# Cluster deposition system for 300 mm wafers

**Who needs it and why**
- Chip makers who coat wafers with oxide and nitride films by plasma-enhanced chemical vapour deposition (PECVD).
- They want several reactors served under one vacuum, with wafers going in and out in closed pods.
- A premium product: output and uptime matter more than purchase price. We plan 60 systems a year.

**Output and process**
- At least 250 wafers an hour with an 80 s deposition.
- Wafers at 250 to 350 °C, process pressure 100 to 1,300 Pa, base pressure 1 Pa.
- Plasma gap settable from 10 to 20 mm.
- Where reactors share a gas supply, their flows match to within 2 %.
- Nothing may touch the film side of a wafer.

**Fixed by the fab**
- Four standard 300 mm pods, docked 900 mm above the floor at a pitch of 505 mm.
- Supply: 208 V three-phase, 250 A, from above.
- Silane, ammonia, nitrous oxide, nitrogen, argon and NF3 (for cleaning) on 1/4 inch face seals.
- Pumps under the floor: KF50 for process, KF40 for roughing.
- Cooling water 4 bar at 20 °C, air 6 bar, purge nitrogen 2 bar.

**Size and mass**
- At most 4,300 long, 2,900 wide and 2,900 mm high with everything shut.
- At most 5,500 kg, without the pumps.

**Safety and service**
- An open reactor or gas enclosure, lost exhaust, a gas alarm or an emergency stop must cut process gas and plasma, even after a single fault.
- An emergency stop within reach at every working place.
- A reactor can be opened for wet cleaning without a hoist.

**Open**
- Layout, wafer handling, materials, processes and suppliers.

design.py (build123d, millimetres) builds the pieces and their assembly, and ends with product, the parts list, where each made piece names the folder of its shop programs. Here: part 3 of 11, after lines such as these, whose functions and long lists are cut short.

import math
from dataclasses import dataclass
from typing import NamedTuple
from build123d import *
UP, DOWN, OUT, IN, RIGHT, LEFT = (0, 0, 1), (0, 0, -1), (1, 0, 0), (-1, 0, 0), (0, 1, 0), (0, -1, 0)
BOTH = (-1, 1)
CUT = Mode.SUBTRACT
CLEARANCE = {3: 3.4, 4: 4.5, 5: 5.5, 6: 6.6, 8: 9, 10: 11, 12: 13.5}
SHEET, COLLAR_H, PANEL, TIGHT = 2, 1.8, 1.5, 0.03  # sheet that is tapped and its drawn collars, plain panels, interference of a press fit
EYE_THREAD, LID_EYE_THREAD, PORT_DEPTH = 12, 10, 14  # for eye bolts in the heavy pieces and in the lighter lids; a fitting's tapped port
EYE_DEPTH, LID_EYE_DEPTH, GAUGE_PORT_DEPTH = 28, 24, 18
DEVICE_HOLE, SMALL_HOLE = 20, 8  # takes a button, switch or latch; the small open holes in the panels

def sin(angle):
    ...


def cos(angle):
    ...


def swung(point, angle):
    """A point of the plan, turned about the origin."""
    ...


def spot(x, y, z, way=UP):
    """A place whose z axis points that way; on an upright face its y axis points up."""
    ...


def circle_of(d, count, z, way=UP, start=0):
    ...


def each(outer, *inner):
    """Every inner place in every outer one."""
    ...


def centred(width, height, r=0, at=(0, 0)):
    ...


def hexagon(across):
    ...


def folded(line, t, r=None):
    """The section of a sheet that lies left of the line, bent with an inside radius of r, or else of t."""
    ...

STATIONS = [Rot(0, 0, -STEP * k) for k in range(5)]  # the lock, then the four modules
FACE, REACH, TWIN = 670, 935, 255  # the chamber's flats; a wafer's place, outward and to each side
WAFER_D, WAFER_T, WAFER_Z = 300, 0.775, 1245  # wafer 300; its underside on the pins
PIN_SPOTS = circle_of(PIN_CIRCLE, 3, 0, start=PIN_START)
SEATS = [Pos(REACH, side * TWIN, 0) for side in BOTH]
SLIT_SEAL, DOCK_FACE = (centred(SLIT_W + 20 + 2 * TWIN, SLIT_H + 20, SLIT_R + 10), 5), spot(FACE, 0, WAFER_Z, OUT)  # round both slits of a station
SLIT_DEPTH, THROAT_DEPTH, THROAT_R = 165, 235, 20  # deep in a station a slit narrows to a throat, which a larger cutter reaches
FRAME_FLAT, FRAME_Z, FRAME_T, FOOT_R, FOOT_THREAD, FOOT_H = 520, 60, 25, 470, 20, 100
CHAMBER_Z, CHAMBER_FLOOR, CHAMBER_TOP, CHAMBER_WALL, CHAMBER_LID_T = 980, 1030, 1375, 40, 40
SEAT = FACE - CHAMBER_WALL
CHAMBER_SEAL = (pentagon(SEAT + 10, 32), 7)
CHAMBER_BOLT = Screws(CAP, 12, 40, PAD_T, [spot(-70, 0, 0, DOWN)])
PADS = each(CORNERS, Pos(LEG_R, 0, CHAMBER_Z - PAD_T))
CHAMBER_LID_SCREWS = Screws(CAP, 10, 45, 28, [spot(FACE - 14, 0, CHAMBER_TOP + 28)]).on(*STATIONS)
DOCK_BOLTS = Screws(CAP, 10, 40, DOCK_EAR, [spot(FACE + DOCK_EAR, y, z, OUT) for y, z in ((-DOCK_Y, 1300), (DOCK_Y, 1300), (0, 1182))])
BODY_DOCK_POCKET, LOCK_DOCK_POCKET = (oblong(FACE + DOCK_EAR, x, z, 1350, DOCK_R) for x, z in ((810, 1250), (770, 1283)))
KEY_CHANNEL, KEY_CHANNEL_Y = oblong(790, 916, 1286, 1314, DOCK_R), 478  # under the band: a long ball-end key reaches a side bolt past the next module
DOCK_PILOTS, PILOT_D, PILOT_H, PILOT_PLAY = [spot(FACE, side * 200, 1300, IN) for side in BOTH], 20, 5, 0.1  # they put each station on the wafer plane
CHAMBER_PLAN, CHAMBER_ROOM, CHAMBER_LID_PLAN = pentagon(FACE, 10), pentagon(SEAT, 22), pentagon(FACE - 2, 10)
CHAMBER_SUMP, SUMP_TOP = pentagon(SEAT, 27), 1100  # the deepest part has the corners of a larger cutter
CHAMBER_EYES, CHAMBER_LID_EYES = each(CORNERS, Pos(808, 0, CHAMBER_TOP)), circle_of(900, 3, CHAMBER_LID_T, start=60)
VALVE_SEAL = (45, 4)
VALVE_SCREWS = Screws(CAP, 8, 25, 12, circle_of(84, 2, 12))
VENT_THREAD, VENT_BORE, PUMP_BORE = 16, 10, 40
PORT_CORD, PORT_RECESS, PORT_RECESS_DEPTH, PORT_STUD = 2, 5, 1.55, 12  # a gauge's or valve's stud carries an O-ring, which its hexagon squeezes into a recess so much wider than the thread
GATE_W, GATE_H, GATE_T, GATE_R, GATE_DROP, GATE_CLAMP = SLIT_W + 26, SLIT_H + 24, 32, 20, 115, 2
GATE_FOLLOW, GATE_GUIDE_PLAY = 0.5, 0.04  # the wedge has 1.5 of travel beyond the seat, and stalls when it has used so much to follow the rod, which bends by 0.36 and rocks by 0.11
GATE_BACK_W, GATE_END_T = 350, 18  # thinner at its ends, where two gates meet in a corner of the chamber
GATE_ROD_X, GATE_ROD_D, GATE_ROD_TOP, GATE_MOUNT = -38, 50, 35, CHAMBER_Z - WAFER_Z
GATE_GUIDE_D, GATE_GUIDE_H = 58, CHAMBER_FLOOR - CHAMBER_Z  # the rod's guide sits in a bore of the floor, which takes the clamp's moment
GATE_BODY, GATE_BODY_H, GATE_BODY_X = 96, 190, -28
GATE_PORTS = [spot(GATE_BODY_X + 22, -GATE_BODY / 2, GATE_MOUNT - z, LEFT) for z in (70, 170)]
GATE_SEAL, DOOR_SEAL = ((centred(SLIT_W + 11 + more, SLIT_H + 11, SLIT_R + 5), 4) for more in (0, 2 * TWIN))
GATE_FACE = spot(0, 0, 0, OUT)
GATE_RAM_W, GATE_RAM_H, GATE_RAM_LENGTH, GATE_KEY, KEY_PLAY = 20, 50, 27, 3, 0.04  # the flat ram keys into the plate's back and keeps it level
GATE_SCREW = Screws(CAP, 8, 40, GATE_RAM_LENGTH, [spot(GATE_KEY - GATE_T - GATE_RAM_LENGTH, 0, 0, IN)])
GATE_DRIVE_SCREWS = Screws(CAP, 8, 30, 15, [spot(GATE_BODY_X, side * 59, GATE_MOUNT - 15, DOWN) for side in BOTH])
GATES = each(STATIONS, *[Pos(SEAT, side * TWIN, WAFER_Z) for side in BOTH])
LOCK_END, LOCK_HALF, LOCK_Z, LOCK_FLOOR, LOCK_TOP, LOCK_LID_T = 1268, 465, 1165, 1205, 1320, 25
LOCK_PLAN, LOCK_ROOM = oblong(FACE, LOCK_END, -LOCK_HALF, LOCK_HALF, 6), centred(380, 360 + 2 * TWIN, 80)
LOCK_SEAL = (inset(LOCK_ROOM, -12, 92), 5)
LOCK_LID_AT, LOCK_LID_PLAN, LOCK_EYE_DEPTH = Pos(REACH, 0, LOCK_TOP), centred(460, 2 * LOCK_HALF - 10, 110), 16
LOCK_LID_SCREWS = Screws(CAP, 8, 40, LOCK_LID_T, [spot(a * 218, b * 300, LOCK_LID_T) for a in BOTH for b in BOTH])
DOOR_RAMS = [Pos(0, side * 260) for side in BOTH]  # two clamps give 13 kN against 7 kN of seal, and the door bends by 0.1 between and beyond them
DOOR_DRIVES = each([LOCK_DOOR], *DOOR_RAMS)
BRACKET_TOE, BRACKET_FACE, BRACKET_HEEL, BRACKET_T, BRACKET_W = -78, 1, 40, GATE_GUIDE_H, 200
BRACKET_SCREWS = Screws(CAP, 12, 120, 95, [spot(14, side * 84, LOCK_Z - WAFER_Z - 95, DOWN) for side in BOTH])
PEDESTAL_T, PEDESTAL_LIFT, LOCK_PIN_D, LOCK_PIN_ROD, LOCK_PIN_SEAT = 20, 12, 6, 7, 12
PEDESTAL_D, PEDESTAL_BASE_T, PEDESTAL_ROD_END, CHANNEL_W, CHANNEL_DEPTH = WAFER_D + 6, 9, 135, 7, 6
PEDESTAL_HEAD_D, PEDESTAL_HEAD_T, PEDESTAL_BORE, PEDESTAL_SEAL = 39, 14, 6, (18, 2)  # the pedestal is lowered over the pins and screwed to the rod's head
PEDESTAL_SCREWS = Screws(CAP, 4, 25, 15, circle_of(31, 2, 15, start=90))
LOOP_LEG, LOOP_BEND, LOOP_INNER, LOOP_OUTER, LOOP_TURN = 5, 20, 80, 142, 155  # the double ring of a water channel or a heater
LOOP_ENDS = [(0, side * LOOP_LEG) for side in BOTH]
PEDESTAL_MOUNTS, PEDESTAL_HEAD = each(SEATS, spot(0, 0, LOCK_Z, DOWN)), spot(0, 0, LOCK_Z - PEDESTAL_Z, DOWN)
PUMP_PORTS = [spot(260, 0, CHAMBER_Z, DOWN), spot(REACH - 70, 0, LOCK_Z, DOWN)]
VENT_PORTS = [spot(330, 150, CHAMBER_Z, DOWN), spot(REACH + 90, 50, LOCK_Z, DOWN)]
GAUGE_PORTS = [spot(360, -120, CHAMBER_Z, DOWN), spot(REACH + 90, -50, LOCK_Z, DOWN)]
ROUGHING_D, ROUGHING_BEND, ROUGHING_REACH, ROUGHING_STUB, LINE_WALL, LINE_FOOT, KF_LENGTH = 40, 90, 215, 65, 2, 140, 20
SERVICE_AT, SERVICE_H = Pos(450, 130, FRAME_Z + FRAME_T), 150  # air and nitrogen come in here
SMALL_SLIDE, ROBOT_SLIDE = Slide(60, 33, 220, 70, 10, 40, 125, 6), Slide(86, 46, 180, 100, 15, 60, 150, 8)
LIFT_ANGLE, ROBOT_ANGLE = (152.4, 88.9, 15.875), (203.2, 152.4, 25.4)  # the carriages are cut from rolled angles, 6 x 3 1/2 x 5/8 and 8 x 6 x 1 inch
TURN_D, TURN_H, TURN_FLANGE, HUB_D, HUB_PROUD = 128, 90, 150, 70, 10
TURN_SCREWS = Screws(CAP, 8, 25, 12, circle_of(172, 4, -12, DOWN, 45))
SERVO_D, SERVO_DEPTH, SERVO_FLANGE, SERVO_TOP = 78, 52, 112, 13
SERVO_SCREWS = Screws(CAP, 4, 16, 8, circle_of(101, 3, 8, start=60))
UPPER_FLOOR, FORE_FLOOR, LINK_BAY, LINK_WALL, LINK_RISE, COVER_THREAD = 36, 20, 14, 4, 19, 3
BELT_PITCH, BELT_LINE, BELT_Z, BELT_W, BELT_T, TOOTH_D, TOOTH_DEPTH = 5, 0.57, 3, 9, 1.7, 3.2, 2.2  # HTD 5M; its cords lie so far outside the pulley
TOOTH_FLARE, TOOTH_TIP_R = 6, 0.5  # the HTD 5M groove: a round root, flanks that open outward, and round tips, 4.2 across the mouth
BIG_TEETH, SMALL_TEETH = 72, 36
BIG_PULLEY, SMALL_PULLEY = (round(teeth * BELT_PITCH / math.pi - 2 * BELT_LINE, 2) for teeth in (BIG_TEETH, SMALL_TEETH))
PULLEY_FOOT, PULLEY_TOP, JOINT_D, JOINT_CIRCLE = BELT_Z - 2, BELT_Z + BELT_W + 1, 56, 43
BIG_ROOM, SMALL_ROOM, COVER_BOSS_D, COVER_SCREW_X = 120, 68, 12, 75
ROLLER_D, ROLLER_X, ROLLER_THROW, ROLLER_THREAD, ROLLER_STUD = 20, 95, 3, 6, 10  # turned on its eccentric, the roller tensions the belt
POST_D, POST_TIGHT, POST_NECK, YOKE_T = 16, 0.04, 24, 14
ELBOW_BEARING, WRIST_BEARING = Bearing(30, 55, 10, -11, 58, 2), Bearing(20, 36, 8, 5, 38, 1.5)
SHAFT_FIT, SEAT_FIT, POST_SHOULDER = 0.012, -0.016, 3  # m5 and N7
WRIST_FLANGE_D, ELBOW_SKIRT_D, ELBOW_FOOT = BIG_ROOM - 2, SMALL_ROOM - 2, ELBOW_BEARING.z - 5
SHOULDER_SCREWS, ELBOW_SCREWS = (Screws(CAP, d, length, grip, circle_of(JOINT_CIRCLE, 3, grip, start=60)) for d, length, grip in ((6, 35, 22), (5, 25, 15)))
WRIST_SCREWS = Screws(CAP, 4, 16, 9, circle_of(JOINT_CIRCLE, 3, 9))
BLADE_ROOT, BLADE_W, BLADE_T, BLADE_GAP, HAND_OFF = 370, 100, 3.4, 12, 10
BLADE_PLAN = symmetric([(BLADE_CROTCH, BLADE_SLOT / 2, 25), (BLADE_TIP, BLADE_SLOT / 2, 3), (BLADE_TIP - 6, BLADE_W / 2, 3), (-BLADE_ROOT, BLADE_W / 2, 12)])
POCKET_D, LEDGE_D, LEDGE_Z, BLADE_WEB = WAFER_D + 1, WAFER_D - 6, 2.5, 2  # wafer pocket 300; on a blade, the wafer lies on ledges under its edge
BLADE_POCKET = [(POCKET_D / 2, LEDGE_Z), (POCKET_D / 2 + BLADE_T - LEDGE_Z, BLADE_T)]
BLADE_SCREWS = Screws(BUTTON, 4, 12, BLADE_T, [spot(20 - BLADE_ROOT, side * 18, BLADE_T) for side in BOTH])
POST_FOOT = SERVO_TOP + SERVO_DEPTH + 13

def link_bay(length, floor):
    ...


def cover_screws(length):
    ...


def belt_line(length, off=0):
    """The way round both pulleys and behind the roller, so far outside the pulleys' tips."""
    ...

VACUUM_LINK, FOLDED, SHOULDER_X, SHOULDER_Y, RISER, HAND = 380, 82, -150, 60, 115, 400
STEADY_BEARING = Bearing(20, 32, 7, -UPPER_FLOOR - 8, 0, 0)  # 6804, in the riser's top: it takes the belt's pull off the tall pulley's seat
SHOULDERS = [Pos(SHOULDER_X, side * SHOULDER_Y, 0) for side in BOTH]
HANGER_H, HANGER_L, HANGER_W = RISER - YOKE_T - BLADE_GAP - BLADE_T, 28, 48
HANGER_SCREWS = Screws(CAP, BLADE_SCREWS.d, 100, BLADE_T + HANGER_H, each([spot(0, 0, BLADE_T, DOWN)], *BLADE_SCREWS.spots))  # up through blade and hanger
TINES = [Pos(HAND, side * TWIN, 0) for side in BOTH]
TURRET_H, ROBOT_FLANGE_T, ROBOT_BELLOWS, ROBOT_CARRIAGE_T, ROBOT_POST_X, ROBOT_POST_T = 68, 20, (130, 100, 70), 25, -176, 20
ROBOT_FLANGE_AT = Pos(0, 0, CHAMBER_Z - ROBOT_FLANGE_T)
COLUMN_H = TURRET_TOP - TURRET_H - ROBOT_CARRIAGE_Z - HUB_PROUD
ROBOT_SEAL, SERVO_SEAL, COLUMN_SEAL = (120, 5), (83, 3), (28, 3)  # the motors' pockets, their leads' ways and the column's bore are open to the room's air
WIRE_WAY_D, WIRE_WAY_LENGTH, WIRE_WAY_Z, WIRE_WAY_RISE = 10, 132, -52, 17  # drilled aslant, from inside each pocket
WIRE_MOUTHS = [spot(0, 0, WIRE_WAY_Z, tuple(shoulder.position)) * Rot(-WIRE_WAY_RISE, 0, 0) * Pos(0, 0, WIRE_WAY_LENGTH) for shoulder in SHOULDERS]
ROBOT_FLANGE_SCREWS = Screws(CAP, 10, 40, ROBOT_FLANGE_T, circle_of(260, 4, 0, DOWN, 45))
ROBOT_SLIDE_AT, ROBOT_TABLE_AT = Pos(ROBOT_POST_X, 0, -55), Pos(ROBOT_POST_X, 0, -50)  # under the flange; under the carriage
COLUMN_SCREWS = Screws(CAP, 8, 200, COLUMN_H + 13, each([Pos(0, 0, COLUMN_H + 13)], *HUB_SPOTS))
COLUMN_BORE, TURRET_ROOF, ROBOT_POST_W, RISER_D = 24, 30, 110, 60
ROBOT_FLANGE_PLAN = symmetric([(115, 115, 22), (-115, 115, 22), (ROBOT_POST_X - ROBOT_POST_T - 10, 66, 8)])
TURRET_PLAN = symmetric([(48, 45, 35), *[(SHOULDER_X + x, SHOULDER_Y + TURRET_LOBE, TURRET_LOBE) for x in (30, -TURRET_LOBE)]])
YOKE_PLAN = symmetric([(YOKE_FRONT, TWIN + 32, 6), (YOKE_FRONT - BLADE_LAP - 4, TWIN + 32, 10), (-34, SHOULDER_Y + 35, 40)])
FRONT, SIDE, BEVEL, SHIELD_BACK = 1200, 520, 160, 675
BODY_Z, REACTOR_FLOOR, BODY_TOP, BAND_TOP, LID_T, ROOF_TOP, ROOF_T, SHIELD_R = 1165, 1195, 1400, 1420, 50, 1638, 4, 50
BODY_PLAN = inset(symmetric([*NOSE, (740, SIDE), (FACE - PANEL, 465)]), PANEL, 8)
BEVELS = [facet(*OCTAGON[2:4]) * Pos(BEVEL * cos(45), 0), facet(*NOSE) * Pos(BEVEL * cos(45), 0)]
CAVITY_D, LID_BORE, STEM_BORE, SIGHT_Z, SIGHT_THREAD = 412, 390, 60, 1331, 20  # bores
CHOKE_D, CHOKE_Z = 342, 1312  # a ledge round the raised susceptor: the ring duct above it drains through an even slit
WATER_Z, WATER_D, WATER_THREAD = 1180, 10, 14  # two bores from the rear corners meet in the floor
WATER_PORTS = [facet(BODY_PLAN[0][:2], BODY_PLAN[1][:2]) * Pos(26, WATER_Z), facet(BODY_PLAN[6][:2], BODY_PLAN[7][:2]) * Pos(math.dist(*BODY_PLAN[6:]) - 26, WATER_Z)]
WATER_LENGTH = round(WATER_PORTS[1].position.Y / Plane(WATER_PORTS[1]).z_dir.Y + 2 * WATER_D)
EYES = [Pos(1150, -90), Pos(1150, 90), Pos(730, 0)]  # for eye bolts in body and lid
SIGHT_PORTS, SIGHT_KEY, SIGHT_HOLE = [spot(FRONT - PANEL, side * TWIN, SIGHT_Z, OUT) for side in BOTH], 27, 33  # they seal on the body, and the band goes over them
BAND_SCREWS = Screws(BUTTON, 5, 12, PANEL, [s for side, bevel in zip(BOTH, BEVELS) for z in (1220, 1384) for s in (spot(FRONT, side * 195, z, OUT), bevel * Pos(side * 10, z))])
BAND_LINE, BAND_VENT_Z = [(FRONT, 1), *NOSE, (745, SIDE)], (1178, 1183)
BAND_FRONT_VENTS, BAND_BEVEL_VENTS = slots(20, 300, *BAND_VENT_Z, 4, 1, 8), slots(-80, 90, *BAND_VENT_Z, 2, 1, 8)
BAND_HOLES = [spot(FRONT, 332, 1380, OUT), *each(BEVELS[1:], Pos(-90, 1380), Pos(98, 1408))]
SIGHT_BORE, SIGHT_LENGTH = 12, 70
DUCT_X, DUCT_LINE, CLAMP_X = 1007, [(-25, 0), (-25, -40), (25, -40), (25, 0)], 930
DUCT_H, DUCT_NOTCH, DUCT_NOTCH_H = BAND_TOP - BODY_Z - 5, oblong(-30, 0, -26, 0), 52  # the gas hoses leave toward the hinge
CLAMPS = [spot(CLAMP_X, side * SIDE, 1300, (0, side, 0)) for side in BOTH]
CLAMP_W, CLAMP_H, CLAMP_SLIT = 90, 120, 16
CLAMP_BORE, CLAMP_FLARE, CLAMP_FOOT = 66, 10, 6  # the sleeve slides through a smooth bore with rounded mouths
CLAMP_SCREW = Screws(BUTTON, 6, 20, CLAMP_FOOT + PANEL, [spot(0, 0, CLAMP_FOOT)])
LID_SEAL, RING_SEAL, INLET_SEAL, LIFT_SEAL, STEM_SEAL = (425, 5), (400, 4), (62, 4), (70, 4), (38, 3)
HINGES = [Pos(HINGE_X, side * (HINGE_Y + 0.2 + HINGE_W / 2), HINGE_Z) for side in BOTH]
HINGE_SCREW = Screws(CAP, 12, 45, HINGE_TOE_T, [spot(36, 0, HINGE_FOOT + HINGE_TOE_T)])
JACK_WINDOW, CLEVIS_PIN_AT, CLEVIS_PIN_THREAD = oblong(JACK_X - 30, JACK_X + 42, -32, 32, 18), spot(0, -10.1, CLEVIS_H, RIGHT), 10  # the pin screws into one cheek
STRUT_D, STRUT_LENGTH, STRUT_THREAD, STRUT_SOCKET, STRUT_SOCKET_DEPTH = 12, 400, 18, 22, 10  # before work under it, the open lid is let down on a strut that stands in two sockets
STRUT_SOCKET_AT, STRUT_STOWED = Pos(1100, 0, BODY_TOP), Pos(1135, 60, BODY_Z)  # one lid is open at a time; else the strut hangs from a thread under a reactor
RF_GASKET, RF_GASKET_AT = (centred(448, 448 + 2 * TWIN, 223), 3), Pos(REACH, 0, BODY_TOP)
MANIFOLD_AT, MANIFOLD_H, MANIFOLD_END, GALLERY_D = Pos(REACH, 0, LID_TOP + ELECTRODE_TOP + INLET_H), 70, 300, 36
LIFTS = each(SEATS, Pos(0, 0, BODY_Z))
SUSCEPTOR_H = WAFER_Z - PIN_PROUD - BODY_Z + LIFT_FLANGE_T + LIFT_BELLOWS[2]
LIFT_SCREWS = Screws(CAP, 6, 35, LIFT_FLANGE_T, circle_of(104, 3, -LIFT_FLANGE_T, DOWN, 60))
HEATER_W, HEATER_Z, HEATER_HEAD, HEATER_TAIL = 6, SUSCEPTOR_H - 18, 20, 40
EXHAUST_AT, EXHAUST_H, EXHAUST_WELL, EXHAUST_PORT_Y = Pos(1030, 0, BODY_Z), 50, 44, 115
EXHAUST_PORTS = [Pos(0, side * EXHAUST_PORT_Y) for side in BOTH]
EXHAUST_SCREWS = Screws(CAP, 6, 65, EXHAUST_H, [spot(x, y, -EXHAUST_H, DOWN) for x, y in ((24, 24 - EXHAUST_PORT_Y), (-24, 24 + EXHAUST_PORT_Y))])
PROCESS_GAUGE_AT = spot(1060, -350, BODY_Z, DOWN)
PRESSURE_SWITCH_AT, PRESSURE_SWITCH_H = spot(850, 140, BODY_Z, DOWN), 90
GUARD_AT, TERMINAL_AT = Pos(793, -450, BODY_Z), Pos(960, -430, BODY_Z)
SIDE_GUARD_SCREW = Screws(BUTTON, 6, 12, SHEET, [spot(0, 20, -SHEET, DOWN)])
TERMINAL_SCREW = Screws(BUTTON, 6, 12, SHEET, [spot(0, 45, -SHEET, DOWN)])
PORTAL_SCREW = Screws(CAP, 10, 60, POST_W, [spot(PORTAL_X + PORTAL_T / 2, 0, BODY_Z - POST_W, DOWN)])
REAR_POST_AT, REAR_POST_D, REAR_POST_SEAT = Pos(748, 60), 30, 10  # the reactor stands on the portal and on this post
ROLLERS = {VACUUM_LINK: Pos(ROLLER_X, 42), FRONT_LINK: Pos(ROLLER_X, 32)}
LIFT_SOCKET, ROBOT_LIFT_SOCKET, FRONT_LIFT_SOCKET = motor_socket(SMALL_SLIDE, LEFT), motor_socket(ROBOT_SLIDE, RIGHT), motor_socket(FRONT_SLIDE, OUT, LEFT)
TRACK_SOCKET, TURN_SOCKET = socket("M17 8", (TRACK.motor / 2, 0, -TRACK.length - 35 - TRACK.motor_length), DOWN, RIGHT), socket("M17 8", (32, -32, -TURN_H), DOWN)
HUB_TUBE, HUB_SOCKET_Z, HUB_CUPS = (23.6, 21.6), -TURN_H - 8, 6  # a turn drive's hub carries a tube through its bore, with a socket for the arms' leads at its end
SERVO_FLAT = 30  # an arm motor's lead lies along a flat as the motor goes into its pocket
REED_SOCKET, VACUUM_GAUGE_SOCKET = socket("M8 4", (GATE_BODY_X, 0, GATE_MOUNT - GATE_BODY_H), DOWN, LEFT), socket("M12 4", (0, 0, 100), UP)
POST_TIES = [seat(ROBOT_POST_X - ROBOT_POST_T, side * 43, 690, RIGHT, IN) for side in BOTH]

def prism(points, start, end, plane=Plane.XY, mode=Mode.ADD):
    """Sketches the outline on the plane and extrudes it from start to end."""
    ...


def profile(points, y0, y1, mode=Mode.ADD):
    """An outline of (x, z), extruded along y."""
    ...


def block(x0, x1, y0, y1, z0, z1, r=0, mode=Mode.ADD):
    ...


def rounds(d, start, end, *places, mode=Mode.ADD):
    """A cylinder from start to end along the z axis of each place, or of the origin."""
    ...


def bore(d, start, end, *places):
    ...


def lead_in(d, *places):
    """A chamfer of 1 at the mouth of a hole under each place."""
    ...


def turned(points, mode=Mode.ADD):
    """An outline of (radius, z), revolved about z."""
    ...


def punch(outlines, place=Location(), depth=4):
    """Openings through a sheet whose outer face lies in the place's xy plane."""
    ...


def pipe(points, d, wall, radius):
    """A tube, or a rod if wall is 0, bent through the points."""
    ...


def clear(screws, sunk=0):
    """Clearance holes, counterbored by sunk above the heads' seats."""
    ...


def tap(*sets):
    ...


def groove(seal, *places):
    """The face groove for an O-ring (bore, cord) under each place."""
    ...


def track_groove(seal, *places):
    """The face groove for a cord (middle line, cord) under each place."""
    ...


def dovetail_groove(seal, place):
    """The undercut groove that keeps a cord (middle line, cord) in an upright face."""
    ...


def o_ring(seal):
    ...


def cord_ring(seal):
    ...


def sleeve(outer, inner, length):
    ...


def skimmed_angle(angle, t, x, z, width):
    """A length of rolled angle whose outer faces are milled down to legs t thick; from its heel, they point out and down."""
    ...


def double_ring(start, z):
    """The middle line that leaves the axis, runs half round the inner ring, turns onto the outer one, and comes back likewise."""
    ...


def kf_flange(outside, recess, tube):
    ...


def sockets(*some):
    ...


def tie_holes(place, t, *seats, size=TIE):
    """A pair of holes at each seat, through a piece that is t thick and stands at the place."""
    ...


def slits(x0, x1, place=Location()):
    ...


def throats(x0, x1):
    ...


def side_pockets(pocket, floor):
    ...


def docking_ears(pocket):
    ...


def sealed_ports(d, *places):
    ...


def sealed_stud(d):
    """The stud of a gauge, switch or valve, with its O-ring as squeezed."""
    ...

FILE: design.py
def service_ports(k, depth):
    bore(PUMP_BORE, -depth, 0, PUMP_PORTS[k])
    groove(VALVE_SEAL, PUMP_PORTS[k])
    tap(VALVE_SCREWS.on(PUMP_PORTS[k]))
    sealed_ports(VENT_THREAD, VENT_PORTS[k], GAUGE_PORTS[k])
    bore(VENT_BORE, -depth, 0, VENT_PORTS[k], GAUGE_PORTS[k])


def make_handling_chamber():
    with BuildPart() as chamber:
        prism(CHAMBER_PLAN, CHAMBER_Z, CHAMBER_TOP)
        prism(CHAMBER_ROOM, SUMP_TOP, CHAMBER_TOP, mode=CUT)
        prism(CHAMBER_SUMP, CHAMBER_FLOOR, SUMP_TOP, mode=CUT)
        for station in STATIONS:
            slits(SEAT - 1, FACE, station)
        track_groove(SLIT_SEAL, *each(STATIONS, DOCK_FACE))
        track_groove(CHAMBER_SEAL, Pos(0, 0, CHAMBER_TOP))
        bore(ROBOT_BELLOWS[1], CHAMBER_Z, CHAMBER_FLOOR)
        bore(GATE_GUIDE_D, GATE_MOUNT, CHAMBER_FLOOR - WAFER_Z, *each(GATES, Pos(GATE_ROD_X, 0)))
        service_ports(0, CHAMBER_FLOOR - CHAMBER_Z)
        bore(PILOT_D, 0, PILOT_H + 2, *each(STATIONS, *DOCK_PILOTS))
        lead_in(PILOT_D, *each(each(STATIONS, *DOCK_PILOTS), Rot(0, 180, 0)))
        bore(EYE_THREAD, -EYE_DEPTH, 0, *CHAMBER_EYES)
        tap(DOCK_BOLTS.on(*STATIONS), CHAMBER_BOLT.on(*PADS), CHAMBER_LID_SCREWS, GATE_DRIVE_SCREWS.on(*GATES), ROBOT_FLANGE_SCREWS.on(ROBOT_FLANGE_AT))
    return chamber.part


def make_chamber_lid():
    with BuildPart() as lid:
        prism(CHAMBER_LID_PLAN, 0, CHAMBER_LID_T)
        clear(CHAMBER_LID_SCREWS.within(Pos(0, 0, CHAMBER_TOP)), CHAMBER_LID_T)
        bore(EYE_THREAD, -LID_EYE_DEPTH, 0, *CHAMBER_LID_EYES)
    return lid.part


def make_chamber_seal():
    return cord_ring(CHAMBER_SEAL)


def make_slit_seal():
    return cord_ring(SLIT_SEAL)


def make_valve_seal():
    return o_ring(VALVE_SEAL)


def make_roughing_valve():
    outlet = spot(0, 0, ROUGHING_STUB, RIGHT)
    with BuildPart() as valve:
        block(-52, 52, -34, 34, 0, 12, 12)
        block(-32, 32, -32, 32, 12, 105, 6)
        rounds(62, 105, 175)
        rounds(ROUGHING_D, 0, ROUGHING_STUB, outlet)
        bore(PUMP_BORE, 0, 85)
        bore(ROUGHING_D - 2 * LINE_WALL, 0, ROUGHING_STUB, outlet)
        clear(VALVE_SCREWS)
    return valve.part


def roughing_way(k):
    """From the k-th roughing valve down to LINE_FOOT above the floor, in the valve's axes."""
    return [(0, ROUGHING_STUB, ROUGHING_STUB), (0, ROUGHING_REACH, ROUGHING_STUB), (0, ROUGHING_REACH, PUMP_PORTS[k].position.Z - LINE_FOOT)]


def make_chamber_roughing_line():
    with BuildPart() as line:
        pipe(roughing_way(0), ROUGHING_D, LINE_WALL, ROUGHING_BEND)
    return line.part


def make_lock_roughing_line():
    with BuildPart() as line:
        pipe(roughing_way(1), ROUGHING_D, LINE_WALL, ROUGHING_BEND)
    return line.part


def make_roughing_flange():
    return kf_flange(55, 41.2, ROUGHING_D)  # KF40 flange


def make_service_block():
    with BuildPart() as service:
        block(-25, 25, -45, 45, 0, SERVICE_H, 5)
        rounds(FOOT_THREAD, -22, 0)
        for side in BOTH:  # air, nitrogen
            rounds(36, 0, 45, spot(25, side * 22, 105, OUT))  # regulator
            rounds(16, 0, 24, spot(-25, side * 22, 30, IN))  # inlet
            bore(12, 6, 24, spot(-25, side * 22, 30, IN))
            rounds(12, SERVICE_H, SERVICE_H + 10, *[(x, side * y) for x in (-15, 0, 15) for y in (14, 30)])
    return service.part


def make_vent_valve():
    with BuildPart() as valve:
        sealed_stud(VENT_THREAD)
        prism(hexagon(30), 0, 30)
        rounds(38, 30, 85)
        bore(6, -PORT_STUD, 20)
    return valve.part


def make_vacuum_gauge():
    with BuildPart() as gauge:
        sealed_stud(VENT_THREAD)
        prism(hexagon(24), 0, 20)
        block(-24, 24, -24, 24, 20, 100, 6)
        bore(6, -PORT_STUD, 15)
        sockets(VACUUM_GAUGE_SOCKET)
    return gauge.part


# ---------------------------------------------------------------- gates

def gate_plate(width, seal, *rams):
    with BuildPart() as plate:
        prism(centred(width, GATE_H, GATE_R), -GATE_T, 0, Plane.YZ)
        for ram in rams:
            prism(centred(GATE_RAM_W, GATE_H, at=(ram.position.Y, 0)), -GATE_T, GATE_KEY - GATE_T, Plane.YZ, CUT)
        dovetail_groove(seal, GATE_FACE)
        tap(GATE_SCREW.on(*rams))
    return plate.part

def make_gate_plate():
    with BuildPart() as plate:
        add(gate_plate(GATE_W, GATE_SEAL, Pos()))
        for side in BOTH:
            block(-GATE_T, -GATE_END_T, *sorted((side * GATE_BACK_W / 2, side * GATE_W / 2)), -GATE_H / 2, GATE_H / 2, mode=CUT)
    return plate.part


def make_lock_door():
    return gate_plate(GATE_W + 2 * TWIN, DOOR_SEAL, *DOOR_RAMS)


def make_gate_seal():
    return cord_ring(GATE_SEAL)


def make_lock_door_seal():
    return cord_ring(DOOR_SEAL)


def make_gate_cylinder():
    with BuildPart() as case:
        prism(centred(GATE_BODY, 140, 8, (GATE_BODY_X, 0)), GATE_MOUNT - GATE_DRIVE_SCREWS.grip, GATE_MOUNT)
        prism(centred(GATE_BODY, GATE_BODY, 8, (GATE_BODY_X, 0)), GATE_MOUNT - GATE_BODY_H, GATE_MOUNT)
        rounds(GATE_GUIDE_D - KEY_PLAY, GATE_MOUNT, GATE_MOUNT + GATE_GUIDE_H, (GATE_ROD_X, 0))
        rounds(12, 0, 14, *GATE_PORTS)
        sockets(REED_SOCKET)
        bore(GATE_ROD_D + GATE_GUIDE_PLAY, GATE_MOUNT - 55 - GATE_DROP, GATE_MOUNT + GATE_GUIDE_H, (GATE_ROD_X, 0))
        clear(GATE_DRIVE_SCREWS)
    return case.part


def make_gate_rod():
    with BuildPart() as rod:
        rounds(GATE_ROD_D, GATE_MOUNT - 50, GATE_ROD_TOP, (GATE_ROD_X, 0))
        block(-GATE_T - GATE_CLAMP, 0, -GATE_ROD_D, GATE_ROD_D, -GATE_H / 2 - 1, GATE_ROD_TOP, mode=CUT)
        prism(centred(GATE_RAM_W + KEY_PLAY, GATE_RAM_H + 2 * KEY_PLAY, 4), GATE_ROD_X - GATE_ROD_D, 0, Plane.YZ, CUT)
    return rod.part


def make_gate_ram():
    with BuildPart() as ram:
        prism(centred(GATE_RAM_W - KEY_PLAY, GATE_RAM_H, 4), -GATE_SCREW.grip, 0, Plane(GATE_SCREW.spots[0]))
        clear(GATE_SCREW)
    return ram.part


# ---------------------------------------------------------------- load lock

def make_lock_body():
    with BuildPart() as body:
        prism(LOCK_PLAN, LOCK_Z, LOCK_TOP)
        rounds(PILOT_D - PILOT_PLAY, 0, PILOT_H, *DOCK_PILOTS)
        prism(LOCK_ROOM, LOCK_FLOOR - LOCK_TOP, 0, Plane(LOCK_LID_AT), CUT)
        slits(FACE, FACE + SLIT_DEPTH)
        slits(LOCK_END - SLIT_DEPTH, LOCK_END)
        throats(LOCK_END - THROAT_DEPTH, LOCK_END)
        track_groove(LOCK_SEAL, LOCK_LID_AT)
        bore(PEDESTAL_HEAD_D + 1, LOCK_Z, LOCK_FLOOR, *SEATS)
        groove(VALVE_SEAL, *PEDESTAL_MOUNTS)
        bore(LOCK_PIN_D, LOCK_FLOOR - LOCK_PIN_SEAT - 2, LOCK_FLOOR, *each(SEATS, *PIN_SPOTS))
        service_ports(1, LOCK_FLOOR - LOCK_Z)
        docking_ears(LOCK_DOCK_POCKET)
        tap(LOCK_LID_SCREWS.on(LOCK_LID_AT), VALVE_SCREWS.on(*PEDESTAL_MOUNTS), BRACKET_SCREWS.on(*DOOR_DRIVES), TERMINAL_SCREW.on(TERMINAL_AT))
    return body.part


def make_lock_lid():
    with BuildPart() as lid:
        prism(LOCK_LID_PLAN, 0, LOCK_LID_T)
        clear(LOCK_LID_SCREWS)
        bore(LID_EYE_THREAD, LOCK_LID_T - LOCK_EYE_DEPTH, LOCK_LID_T, (0, -TWIN), (0, TWIN))
    return lid.part


def make_lock_seal():
    return cord_ring(LOCK_SEAL)


def make_lock_pin():
    r, top = (LOCK_PIN_D + TIGHT) / 2, WAFER_Z - LOCK_FLOOR
    with BuildPart() as pin:
        turned([(0, -LOCK_PIN_SEAT), (r - 0.5, -LOCK_PIN_SEAT), (r, 1 - LOCK_PIN_SEAT), (r, 0), (LOCK_PIN_ROD / 2, 0), (LOCK_PIN_ROD / 2, top - 2.5), (1, top), (0, top)])
    return pin.part


def make_cooling_pedestal():
    with BuildPart() as pedestal:
        rounds(PEDESTAL_D, PEDESTAL_BASE_T, PEDESTAL_T)  # wafer chuck 300
        with BuildSketch(Plane(spot(0, LOOP_LEG, PEDESTAL_BASE_T, OUT))):
            Rectangle(CHANNEL_W, 2 * CHANNEL_DEPTH)
        sweep(path=double_ring(0, PEDESTAL_BASE_T), mode=CUT)
        bore(CHANNEL_W, 0, PEDESTAL_BASE_T + CHANNEL_DEPTH, *LOOP_ENDS)
        bore(LOCK_PIN_ROD + 2, 0, PEDESTAL_T, *PIN_SPOTS)
        clear(PEDESTAL_SCREWS, PEDESTAL_T)
    return pedestal.part


def make_pedestal_base():
    with BuildPart() as base:
        rounds(PEDESTAL_D, 0, PEDESTAL_BASE_T)
        bore(LOCK_PIN_ROD + 2, 0, PEDESTAL_BASE_T, *PIN_SPOTS)
        bore(PEDESTAL_BORE, 0, PEDESTAL_BASE_T, *LOOP_ENDS)
        clear(PEDESTAL_SCREWS)
    return base.part


def make_pedestal_cylinder():
    with BuildPart() as case:
        block(-52, 52, -34, 34, 0, 12, 12)
        rounds(56, 12, 60)
        block(-26, 26, -26, 26, 60, 115, 6)
        bore(26.2, 0, 115)
        clear(VALVE_SCREWS)
    return case.part


def make_pedestal_rod():
    with BuildPart() as rod:
        rounds(26, PEDESTAL_HEAD.position.Z, PEDESTAL_ROD_END)
        rounds(PEDESTAL_HEAD_D, -PEDESTAL_HEAD_T, 0, PEDESTAL_HEAD)
        rounds(8, PEDESTAL_ROD_END, PEDESTAL_ROD_END + 15, *LOOP_ENDS)  # hose tails
        bore(PEDESTAL_BORE, PEDESTAL_HEAD.position.Z, PEDESTAL_ROD_END + 15, *LOOP_ENDS)
        groove(PEDESTAL_SEAL, PEDESTAL_HEAD)
        tap(PEDESTAL_SCREWS.on(PEDESTAL_HEAD))
    return rod.part


def make_pedestal_seal():
    return o_ring(PEDESTAL_SEAL)


def make_door_bracket():
    top, shelf = LOCK_Z - WAFER_Z, GATE_MOUNT + BRACKET_T
    with BuildPart() as bracket:
        profile([(BRACKET_TOE, GATE_MOUNT), (BRACKET_HEEL, GATE_MOUNT), (BRACKET_HEEL, top), (BRACKET_FACE, top), (BRACKET_FACE, shelf), (BRACKET_TOE, shelf)], -BRACKET_W / 2, BRACKET_W / 2)
        bore(GATE_GUIDE_D, GATE_MOUNT, shelf, (GATE_ROD_X, 0))
        clear(BRACKET_SCREWS, top - GATE_MOUNT)
        tap(GATE_DRIVE_SCREWS)
    return bracket.part


# ---------------------------------------------------------------- slides and rotary actuators

def slide_case(slide, screws, plug):
    half, axis, end = slide.width / 2, (slide.depth / 2 - 2, 0), -slide.length
    motor = (slide.motor / 2, 0)
    with BuildPart() as case:
        block(0, slide.depth - 4, -half, half, end, 0)
        block(slide.base, slide.depth, 7 - half, half - 7, end + 19, -19, mode=CUT)
        rounds(slide.screw, end, 0, axis)
        prism(centred(slide.motor, slide.motor, 2, motor), end - 35, end)
        prism(centred(slide.motor, slide.motor, 8, motor), end - 10 - slide.motor_length, end - 35)
        rounds(slide.motor - 4, end - 35 - slide.motor_length, end - 35, motor)
        sockets(plug)
        tap(screws)
    return case.part


def slide_table(slide, screws):
    with BuildPart() as table:
        block(slide.base + 0.1, slide.depth, 7.1 - slide.width / 2, slide.width / 2 - 7.1, -slide.table / 2, slide.table / 2)
        bore(slide.screw + 0.2, -slide.table / 2, slide.table / 2, (slide.depth / 2 - 2, 0))
        tap(screws)
    return table.part


def make_robot_lift_slide():
    return slide_case(ROBOT_SLIDE, ROBOT_SLIDE.back_screws(ROBOT_POST_T), ROBOT_LIFT_SOCKET)


def make_robot_lift_table():
    return slide_table(ROBOT_SLIDE, ROBOT_SLIDE.table_screws(ROBOT_CARRIAGE_T))


def make_turn_motor():
    with BuildPart() as case:
        prism(centred(TURN_FLANGE, TURN_FLANGE, 12), -12, 0)
        rounds(TURN_D, -TURN_H, -12)
        bore(HUB_D + 0.2, -25, 0)
        bore(COLUMN_BORE, -TURN_H, 0)
        sockets(TURN_SOCKET)
        clear(TURN_SCREWS)
    return case.part


def make_turn_hub():
    with BuildPart() as hub:
        rounds(HUB_D, -25, HUB_PROUD)
        bore(COLUMN_BORE, -20, HUB_PROUD)
        rounds(HUB_TUBE[0], HUB_SOCKET_Z, -25)
        bore(HUB_TUBE[1], HUB_SOCKET_Z + HUB_CUPS, 0)
        tap(COLUMN_SCREWS.on(Pos(0, 0, HUB_PROUD)))
    return hub.part


def make_arm_motor():
    with BuildPart() as case:
        rounds(SERVO_D, -SERVO_DEPTH, 0)
        block(SERVO_FLAT, SERVO_D, -SERVO_D, SERVO_D, -SERVO_DEPTH, -5, mode=CUT)
        rounds(SERVO_FLANGE, 0, SERVO_SCREWS.grip)
        bore(JOINT_D + 0.2, -10, SERVO_TOP)
        bore(POST_D + 2, -SERVO_DEPTH, 0)
        clear(SERVO_SCREWS)
    return case.part


def make_arm_hub():
    with BuildPart() as hub:
        rounds(JOINT_D, -10 - SERVO_TOP, 0)
        bore(POST_D + 0.2, -10 - SERVO_TOP, 0)
        tap(SHOULDER_SCREWS)
    return hub.part


# ---------------------------------------------------------------- vacuum robot

def make_robot_flange():
    with BuildPart() as flange:
        prism(ROBOT_FLANGE_PLAN, 0, ROBOT_FLANGE_T)
        bore(ROBOT_BELLOWS[1], 0, ROBOT_FLANGE_T)
        groove(ROBOT_SEAL, Pos(0, 0, ROBOT_FLANGE_T))
        clear(ROBOT_FLANGE_SCREWS)
    return flange.part


def make_robot_seal():
    return o_ring(ROBOT_SEAL)


def make_robot_post():
    with BuildPart() as post:
        block(-ROBOT_POST_T, 0, -ROBOT_POST_W / 2, ROBOT_POST_W / 2, -ROBOT_SLIDE.length - 55, -ROBOT_SLIDE_AT.position.Z)
        tie_holes(ROBOT_FLANGE_AT * ROBOT_SLIDE_AT, ROBOT_POST_T, *POST_TIES)
        clear(ROBOT_SLIDE.back_screws(ROBOT_POST_T))
    return post.part


def make_robot_bellows():
    return sleeve(*ROBOT_BELLOWS)


def make_robot_carriage():
    with BuildPart() as carriage:
        skimmed_angle(ROBOT_ANGLE, ROBOT_CARRIAGE_T, ROBOT_POST_X + ROBOT_SLIDE.depth, ROBOT_CARRIAGE_T, TURN_FLANGE - 2)
        split(bisect_by=Plane.XY.offset(-ROBOT_SLIDE.table))
        bore(HUB_D + 6, 0, ROBOT_CARRIAGE_T)
        clear(ROBOT_SLIDE.table_screws(ROBOT_CARRIAGE_T).on(ROBOT_TABLE_AT))
        tap(TURN_SCREWS)
    return carriage.part


def make_robot_column():
    with BuildPart() as column:
        rounds(HUB_D, 0, COLUMN_H)
        bore(COLUMN_BORE, 0, COLUMN_H)
        groove(COLUMN_SEAL, spot(0, 0, 0, DOWN))
        groove(COLUMN_SEAL, spot(0, 0, COLUMN_H))
        clear(COLUMN_SCREWS)
    return column.part


def make_column_seal():
    return o_ring(COLUMN_SEAL)


def make_arm_motor_seal():
    return o_ring(SERVO_SEAL)


def servo_seats(*places):
    bore(SERVO_D + 0.1, -SERVO_DEPTH - 1, 0, *places)
    bore(POST_D, SERVO_TOP - POST_FOOT, 0, *places)
    tap(SERVO_SCREWS.on(*places))


def make_turret():
    with BuildPart() as turret:
        prism(TURRET_PLAN, -TURRET_H, 0)
        servo_seats(*SHOULDERS)
        groove(SERVO_SEAL, *SHOULDERS)
        bore(COLUMN_BORE, -TURRET_H, -TURRET_ROOF)
        bore(WIRE_WAY_D, -WIRE_WAY_LENGTH, 0, *WIRE_MOUTHS)
        clear(COLUMN_SCREWS.on(Pos(0, 0, -TURRET_H - COLUMN_H)), TURRET_H)
    return turret.part


def make_riser():
    ledge = RISER + UPPER_FLOOR + STEADY_BEARING.z
    with BuildPart() as riser:
        rounds(RISER_D, 0, RISER)
        bore(POST_NECK + 1, 0, RISER)
        bore(STEADY_BEARING.d + SEAT_FIT, ledge, RISER)
        bore(STEADY_BEARING.d - 3, ledge - 1, RISER)
        bore(CLEARANCE[SHOULDER_SCREWS.d], -SHOULDER_SCREWS.grip, RISER, *SHOULDER_SCREWS.spots)
    return riser.part


def link_shape(length, floor, wall, z0, z1, mode=Mode.ADD):
    """The rooms of a link's two pulleys with their common tangents, and a wall round them."""
    near, far = (room / 2 + wall for room in ((BIG_ROOM, SMALL_ROOM) if floor == UPPER_FLOOR else (SMALL_ROOM, BIG_ROOM)))
    lean = math.degrees(math.acos((near - far) / length))
    (ax, ay), (bx, by) = swung((near, 0), lean), swung((far, 0), lean)
    with BuildSketch(Plane.XY.offset(z0), mode=Mode.PRIVATE) as sketch:
        with BuildLine():
            ThreePointArc((ax, ay), (-near, 0), (ax, -ay))
            Line((ax, -ay), (length + bx, -by))
            ThreePointArc((length + bx, -by), (length + far, 0), (length + bx, by))
            Line((length + bx, by), (ax, ay))
        make_face()
    extrude(sketch.sketch, z1 - z0, dir=UP, mode=mode)


def arm_link(length, floor):
    bay, end, upper = link_bay(length, floor), (length, 0, floor), floor == UPPER_FLOOR
    bearing, screws, post = (ELBOW_BEARING, SHOULDER_SCREWS, POST_NECK) if upper else (WRIST_BEARING, ELBOW_SCREWS, ELBOW_BEARING.bore + POST_SHOULDER)
    with BuildPart() as link:
        link_shape(length, floor, LINK_WALL, 0, floor + LINK_BAY)
        link_shape(length, floor, 0, floor, floor + LINK_BAY, CUT)
        if upper:
            bore(SMALL_ROOM - 1, ELBOW_FOOT - 1, 0, end)
        else:
            bore(JOINT_D - 2, screws.grip, floor)
        rounds(bearing.bore + 7, -floor, bearing.z, end)
        rounds(COVER_BOSS_D, -SHEET - LINK_BAY, -SHEET, *cover_screws(length).on(bay).spots)
        bore(bearing.bore - TIGHT, -floor, bearing.z, end)
        bore(post + 1, 0, floor)
        bore(ROLLER_THREAD, -ROLLER_STUD - 3, 0, bay * ROLLERS[length] * Pos(ROLLER_THROW, 0))
        clear(screws, floor - screws.grip)
        tap(cover_screws(length).on(bay))
    return link.part


def link_cover(length, floor):
    top = floor + LINK_BAY
    with BuildPart() as cover:
        link_shape(length, floor, LINK_WALL, top, top + SHEET)
        bore(JOINT_D + 2, top, top + SHEET, (length, 0))
        clear(cover_screws(length).on(link_bay(length, floor)))
    return cover.part


def arm_belt(length):
    with BuildPart() as belt:
        with BuildSketch(Plane.XY.offset(BELT_Z)):
            add(Face(belt_line(length, BELT_T), [belt_line(length)]))  # its back, without the teeth
        extrude(amount=BELT_W, dir=UP)
    return belt.part


def make_upper_arm():
    return arm_link(VACUUM_LINK, UPPER_FLOOR)


def make_forearm():
    return arm_link(VACUUM_LINK, FORE_FLOOR)


def make_upper_arm_cover():
    return link_cover(VACUUM_LINK, UPPER_FLOOR)


def make_forearm_cover():
    return link_cover(VACUUM_LINK, FORE_FLOOR)


def make_arm_belt():
    return arm_belt(VACUUM_LINK)


def make_tension_roller():
    with BuildPart() as roller:
        rounds(ROLLER_THREAD, -ROLLER_STUD, 0)
        rounds(ROLLER_D - 6, 0, PULLEY_FOOT, (-ROLLER_THROW, 0))
        rounds(ROLLER_D, PULLEY_FOOT, PULLEY_TOP, (-ROLLER_THROW, 0))
        prism(hexagon(4), PULLEY_TOP - 3, PULLEY_TOP, mode=CUT)
    return roller.part


def tooth_spots(d, z):
    return circle_of(d + TOOTH_D - 2 * TOOTH_DEPTH, BIG_TEETH if d == BIG_PULLEY else SMALL_TEETH, z)


def toothed_outline(d):
    """Each groove is a narrow vee, rounded at its root and at both tips."""
    count, apex = len(tooth_spots(d, 0)), d / 2 - TOOTH_DEPTH + TOOTH_D / 2 * (1 - 1 / sin(TOOTH_FLARE))
    flank = math.sqrt(d * d / 4 - (apex * sin(TOOTH_FLARE)) ** 2) - apex * cos(TOOTH_FLARE)
    x, y = swung((flank, 0), TOOTH_FLARE)
    vee = [(apex + x, -y, TOOTH_TIP_R), (apex, 0, TOOTH_D / 2), (apex + x, y, TOOTH_TIP_R)]
    return [(*swung(corner, 360 * k / count), corner[2]) for k in range(count) for corner in vee]


def toothed_rim(d, z0, z1):
    prism(toothed_outline(d), z0, z1)


def shoulder_pulley(riser, *necks):
    """necks: the diameter and the lower end of each step of its post."""
    with BuildPart() as pulley:
        toothed_rim(BIG_PULLEY, BELT_Z - 1, PULLEY_TOP)
        for d, z in (*necks, (POST_D + POST_TIGHT, -UPPER_FLOOR - riser - POST_FOOT)):
            rounds(d, z, BELT_Z)
        chamfer(pulley.edges().sort_by(Axis.Z)[0], 1)
    return pulley.part


def make_shoulder_pulley():
    return shoulder_pulley(0, (POST_NECK, 1 - UPPER_FLOOR))


def make_tall_shoulder_pulley():
    steady = STEADY_BEARING
    return shoulder_pulley(RISER, (POST_NECK, steady.top()), (steady.bore + SHAFT_FIT, steady.z - 1), (steady.bore - 1, 1 - UPPER_FLOOR - RISER))


def joint_post(bearing, floor, top):
    shaft, shoulder = (bearing.bore + SHAFT_FIT) / 2, (bearing.bore + POST_SHOULDER) / 2
    turned([(0, -floor), (shaft - 0.5, -floor), (shaft, 0.5 - floor), (shaft, bearing.top()), (shoulder, bearing.top()), (shoulder, top), (0, top)])


def make_elbow_post():
    bay = LINK_RISE + FORE_FLOOR
    with BuildPart() as post:
        joint_post(ELBOW_BEARING, UPPER_FLOOR, bay + BELT_Z)
        toothed_rim(SMALL_PULLEY, bay + BELT_Z - 1, bay + PULLEY_TOP)
    return post.part


def make_wrist_post():
    with BuildPart() as post:
        joint_post(WRIST_BEARING, FORE_FLOOR, LINK_RISE - 1)
    return post.part


def bearing_seat(bearing, foot, screws):
    bore(bearing.d + SEAT_FIT, foot, bearing.top())
    bore(bearing.clip_d, bearing.z - bearing.clip_t - 0.1, bearing.z)
    bore(bearing.d - 5, foot, bearing.top() + 1)
    bore(bearing.bore + POST_SHOULDER + 1, foot, LINK_RISE)
    tap(screws.on(Pos(0, 0, LINK_RISE)))


def make_elbow_pulley():
    with BuildPart() as pulley:
        toothed_rim(SMALL_PULLEY, BELT_Z, LINK_RISE)
        rounds(ELBOW_SKIRT_D, ELBOW_FOOT, BELT_Z)  # it is the belt's flange too
        bearing_seat(ELBOW_BEARING, ELBOW_FOOT, ELBOW_SCREWS)
    return pulley.part


def make_wrist_pulley():
    with BuildPart() as pulley:
        toothed_rim(BIG_PULLEY, BELT_Z, PULLEY_TOP)
        rounds(WRIST_FLANGE_D, PULLEY_FOOT, BELT_Z)  # the belt's flange
        rounds(JOINT_D, BELT_Z, LINK_RISE)
        bearing_seat(WRIST_BEARING, PULLEY_FOOT, WRIST_SCREWS)
    return pulley.part


def bearing_ring(bearing, side):
    fitted, race, w = (bearing.d if side > 0 else bearing.bore) / 2, (bearing.bore + bearing.d) / 4 + side * 0.03, bearing.width
    with BuildPart() as ring:
        turned([(fitted, 0), (race, 0), (race, w / 2 - 2), (race + 2, w / 2), (race, w / 2 + 2), (race, w), (fitted, w)])
    return ring.part


def circlip(bearing):
    with BuildPart() as clip:
        rounds(bearing.clip_d, -bearing.clip_t, 0)
        bore(bearing.d - 3 * bearing.clip_t, -bearing.clip_t, 0)
        block(0, bearing.clip_d, -5, 5, -bearing.clip_t, 0, mode=CUT)
    return clip.part


def make_bearing_inner_ring():
    return bearing_ring(WRIST_BEARING, -1)


def make_bearing_outer_ring():
    return bearing_ring(WRIST_BEARING, 1)


def make_bearing_circlip():
    return circlip(WRIST_BEARING)


def make_elbow_bearing_inner_ring():
    return bearing_ring(ELBOW_BEARING, -1)


def make_elbow_bearing_outer_ring():
    return bearing_ring(ELBOW_BEARING, 1)


def make_elbow_bearing_circlip():
    return circlip(ELBOW_BEARING)


def make_steady_bearing_inner_ring():
    return bearing_ring(STEADY_BEARING, -1)


def make_steady_bearing_outer_ring():
    return bearing_ring(STEADY_BEARING, 1)


def make_yoke():
    with BuildPart() as yoke:
        prism(YOKE_PLAN, 0, YOKE_T)
        clear(WRIST_SCREWS.on(Pos(0, -SHOULDER_Y), Pos(0, SHOULDER_Y)), YOKE_T)
        bore(BLADE_SCREWS.d, -BLADE_T, YOKE_T, *BLADE_SCREWS.on(*TINES).spots)
    return yoke.part


def make_blade_hanger():
    with BuildPart() as hanger:
        block(0, HANGER_L, -HANGER_W / 2, HANGER_W / 2, -HANGER_H, 0, 6)
        clear(HANGER_SCREWS.on(Pos(BLADE_ROOT, 0, -HANGER_SCREWS.grip)))
    return hanger.part


def make_blade():
    with BuildPart() as blade:
        prism(BLADE_PLAN, 0, BLADE_T)
        turned([(0, BLADE_WEB), (LEDGE_D / 2, BLADE_WEB), (LEDGE_D / 2, LEDGE_Z), *BLADE_POCKET, (0, BLADE_T)], CUT)
        clear(BLADE_SCREWS)
    return blade.part


def make_wafer():
    with BuildPart() as wafer:
        rounds(WAFER_D, 0, WAFER_T)
        prism([(WAFER_D / 2 - 1, 0), (WAFER_D / 2 + 1, -2), (WAFER_D / 2 + 1, 2)], 0, WAFER_T, mode=CUT)
    return wafer.part

# ---------------------------------------------------------------- twin reactor

def make_reactor_body():
    with BuildPart() as body:
        prism(BODY_PLAN, BODY_Z, BODY_TOP)
        rounds(PILOT_D - PILOT_PLAY, 0, PILOT_H, *DOCK_PILOTS)
        bore(CAVITY_D, CHOKE_Z, BODY_TOP, *SEATS)
        bore(CHOKE_D, REACTOR_FLOOR, CHOKE_Z, *SEATS)
        bore(STEM_BORE, BODY_Z, REACTOR_FLOOR, *SEATS)
        slits(FACE, FACE + SLIT_DEPTH)
        throats(FACE, FACE + THROAT_DEPTH)
        prism(JACK_WINDOW, BODY_Z, BODY_TOP, mode=CUT)
        bore(WATER_D, -WATER_LENGTH, 0, *WATER_PORTS)
        bore(WATER_THREAD, -PORT_DEPTH, 0, *WATER_PORTS)
        bore(EYE_THREAD, BODY_TOP - EYE_DEPTH, BODY_TOP, *EYES)
        groove(LID_SEAL, *each(SEATS, Pos(0, 0, BODY_TOP)))
        track_groove(RF_GASKET, RF_GASKET_AT)
        bore(STRUT_SOCKET, -STRUT_SOCKET_DEPTH, 0, STRUT_SOCKET_AT)
        bore(GALLERY_D, 0, WAFER_Z - BODY_Z, *each([EXHAUST_AT], *EXHAUST_PORTS))
        bore(SIGHT_THREAD, -GAUGE_PORT_DEPTH, 0, *SIGHT_PORTS)
        sealed_ports(SIGHT_THREAD, PROCESS_GAUGE_AT)
        sealed_ports(VENT_THREAD, PRESSURE_SWITCH_AT)
        bore(VENT_BORE, BODY_Z - REACTOR_FLOOR, 0, PRESSURE_SWITCH_AT)
        bore(SIGHT_BORE, -SIGHT_LENGTH, 0, *SIGHT_PORTS, PROCESS_GAUGE_AT)
        bore(STRUT_D, 0, STRUT_THREAD + 6, STRUT_STOWED)
        bore(REAR_POST_D + 1, BODY_Z, BODY_Z + REAR_POST_SEAT, REAR_POST_AT)
        docking_ears(BODY_DOCK_POCKET)
        side_pockets(KEY_CHANNEL, KEY_CHANNEL_Y)
        tap(BAND_SCREWS, CLAMP_SCREW.on(*CLAMPS), HINGE_SCREW.on(*HINGES), LIFT_SCREWS.on(*LIFTS), EXHAUST_SCREWS.on(EXHAUST_AT),
            SIDE_GUARD_SCREW.on(GUARD_AT), TERMINAL_SCREW.on(TERMINAL_AT), PORTAL_SCREW)
    return body.part


def make_water_elbow():
    tail = spot(0, 0, 8, LEFT)
    with BuildPart() as elbow:
        rounds(WATER_THREAD, -10, 0)
        rounds(22, 0, 16)
        rounds(14, 0, 30, tail)
        bore(8, -10, 11)
        bore(7, 0, 30, tail)
        prism(hexagon(6), 13, 16, mode=CUT)
    return elbow.part


def make_right_band():
    with BuildPart() as band:
        prism(folded(BAND_LINE, PANEL), BODY_Z, BAND_TOP - 1)
        bore(SIGHT_HOLE, 0, PANEL, *SIGHT_PORTS)
        punch(BAND_FRONT_VENTS, spot(FRONT, 0, 0, OUT))
        punch(BAND_BEVEL_VENTS, BEVELS[1])
        bore(SMALL_HOLE, -PANEL, 0, *BAND_HOLES)
        clear(BAND_SCREWS)
        clear(CLAMP_SCREW.on(*CLAMPS))
    return band.part


def make_left_band():
    with BuildPart() as band:
        mirror(make_right_band(), Plane.XZ)
    return band.part


def make_sight_port():
    with BuildPart() as port:
        rounds(SIGHT_THREAD, -13, 0)
        prism(hexagon(SIGHT_KEY), 0, 10)
        bore(14, 4, 10)
        bore(SIGHT_BORE, -13, 1)
    return port.part


def make_cable_clamp():
    with BuildPart() as clamp:
        with BuildSketch(Plane(spot(0, 0, CLAMP_W / 2, RIGHT))):
            RectangleRounded(CLAMP_W, CLAMP_W, 4)
            Circle(CLAMP_BORE / 2, mode=CUT)
        extrude(amount=CLAMP_H / 2, both=True)
        fillet(clamp.edges().filter_by(GeomType.CIRCLE).group_by(SortBy.RADIUS)[-1], CLAMP_FLARE)
        prism(centred(CLAMP_SLIT, CLAMP_H), CLAMP_W / 2, CLAMP_W, mode=CUT)
        clear(CLAMP_SCREW, CLAMP_W / 2)
    return clamp.part


def make_gas_line_duct():
    with BuildPart() as duct:
        prism(folded(DUCT_LINE, PANEL), 0, DUCT_H)
        prism(DUCT_NOTCH, DUCT_H - DUCT_NOTCH_H, DUCT_H, mode=CUT)
    return duct.part


def make_lid_seal():
    return o_ring(LID_SEAL)


# ---------------------------------------------------------------- susceptor and its lift

def make_heater():
    with BuildPart() as heater:
        with BuildLine() as element:
            add(double_ring(LOOP_BEND, HEATER_Z))
            for side in BOTH:
                leg = Line((0, side * LOOP_LEG, -12), (0, side * LOOP_LEG, HEATER_Z - LOOP_BEND))
                TangentArc(leg @ 1, (LOOP_BEND, side * LOOP_LEG, HEATER_Z), tangent=UP)
        with BuildSketch(Plane((0, LOOP_LEG, -12))):
            Rectangle(HEATER_W, HEATER_W)
        sweep(path=element.wire())
        rounds(3, -12, SUSCEPTOR_H - 6, (-7, 0))  # thermocouples
        rounds(HEATER_HEAD, -HEATER_TAIL, -10)
    return heater.part
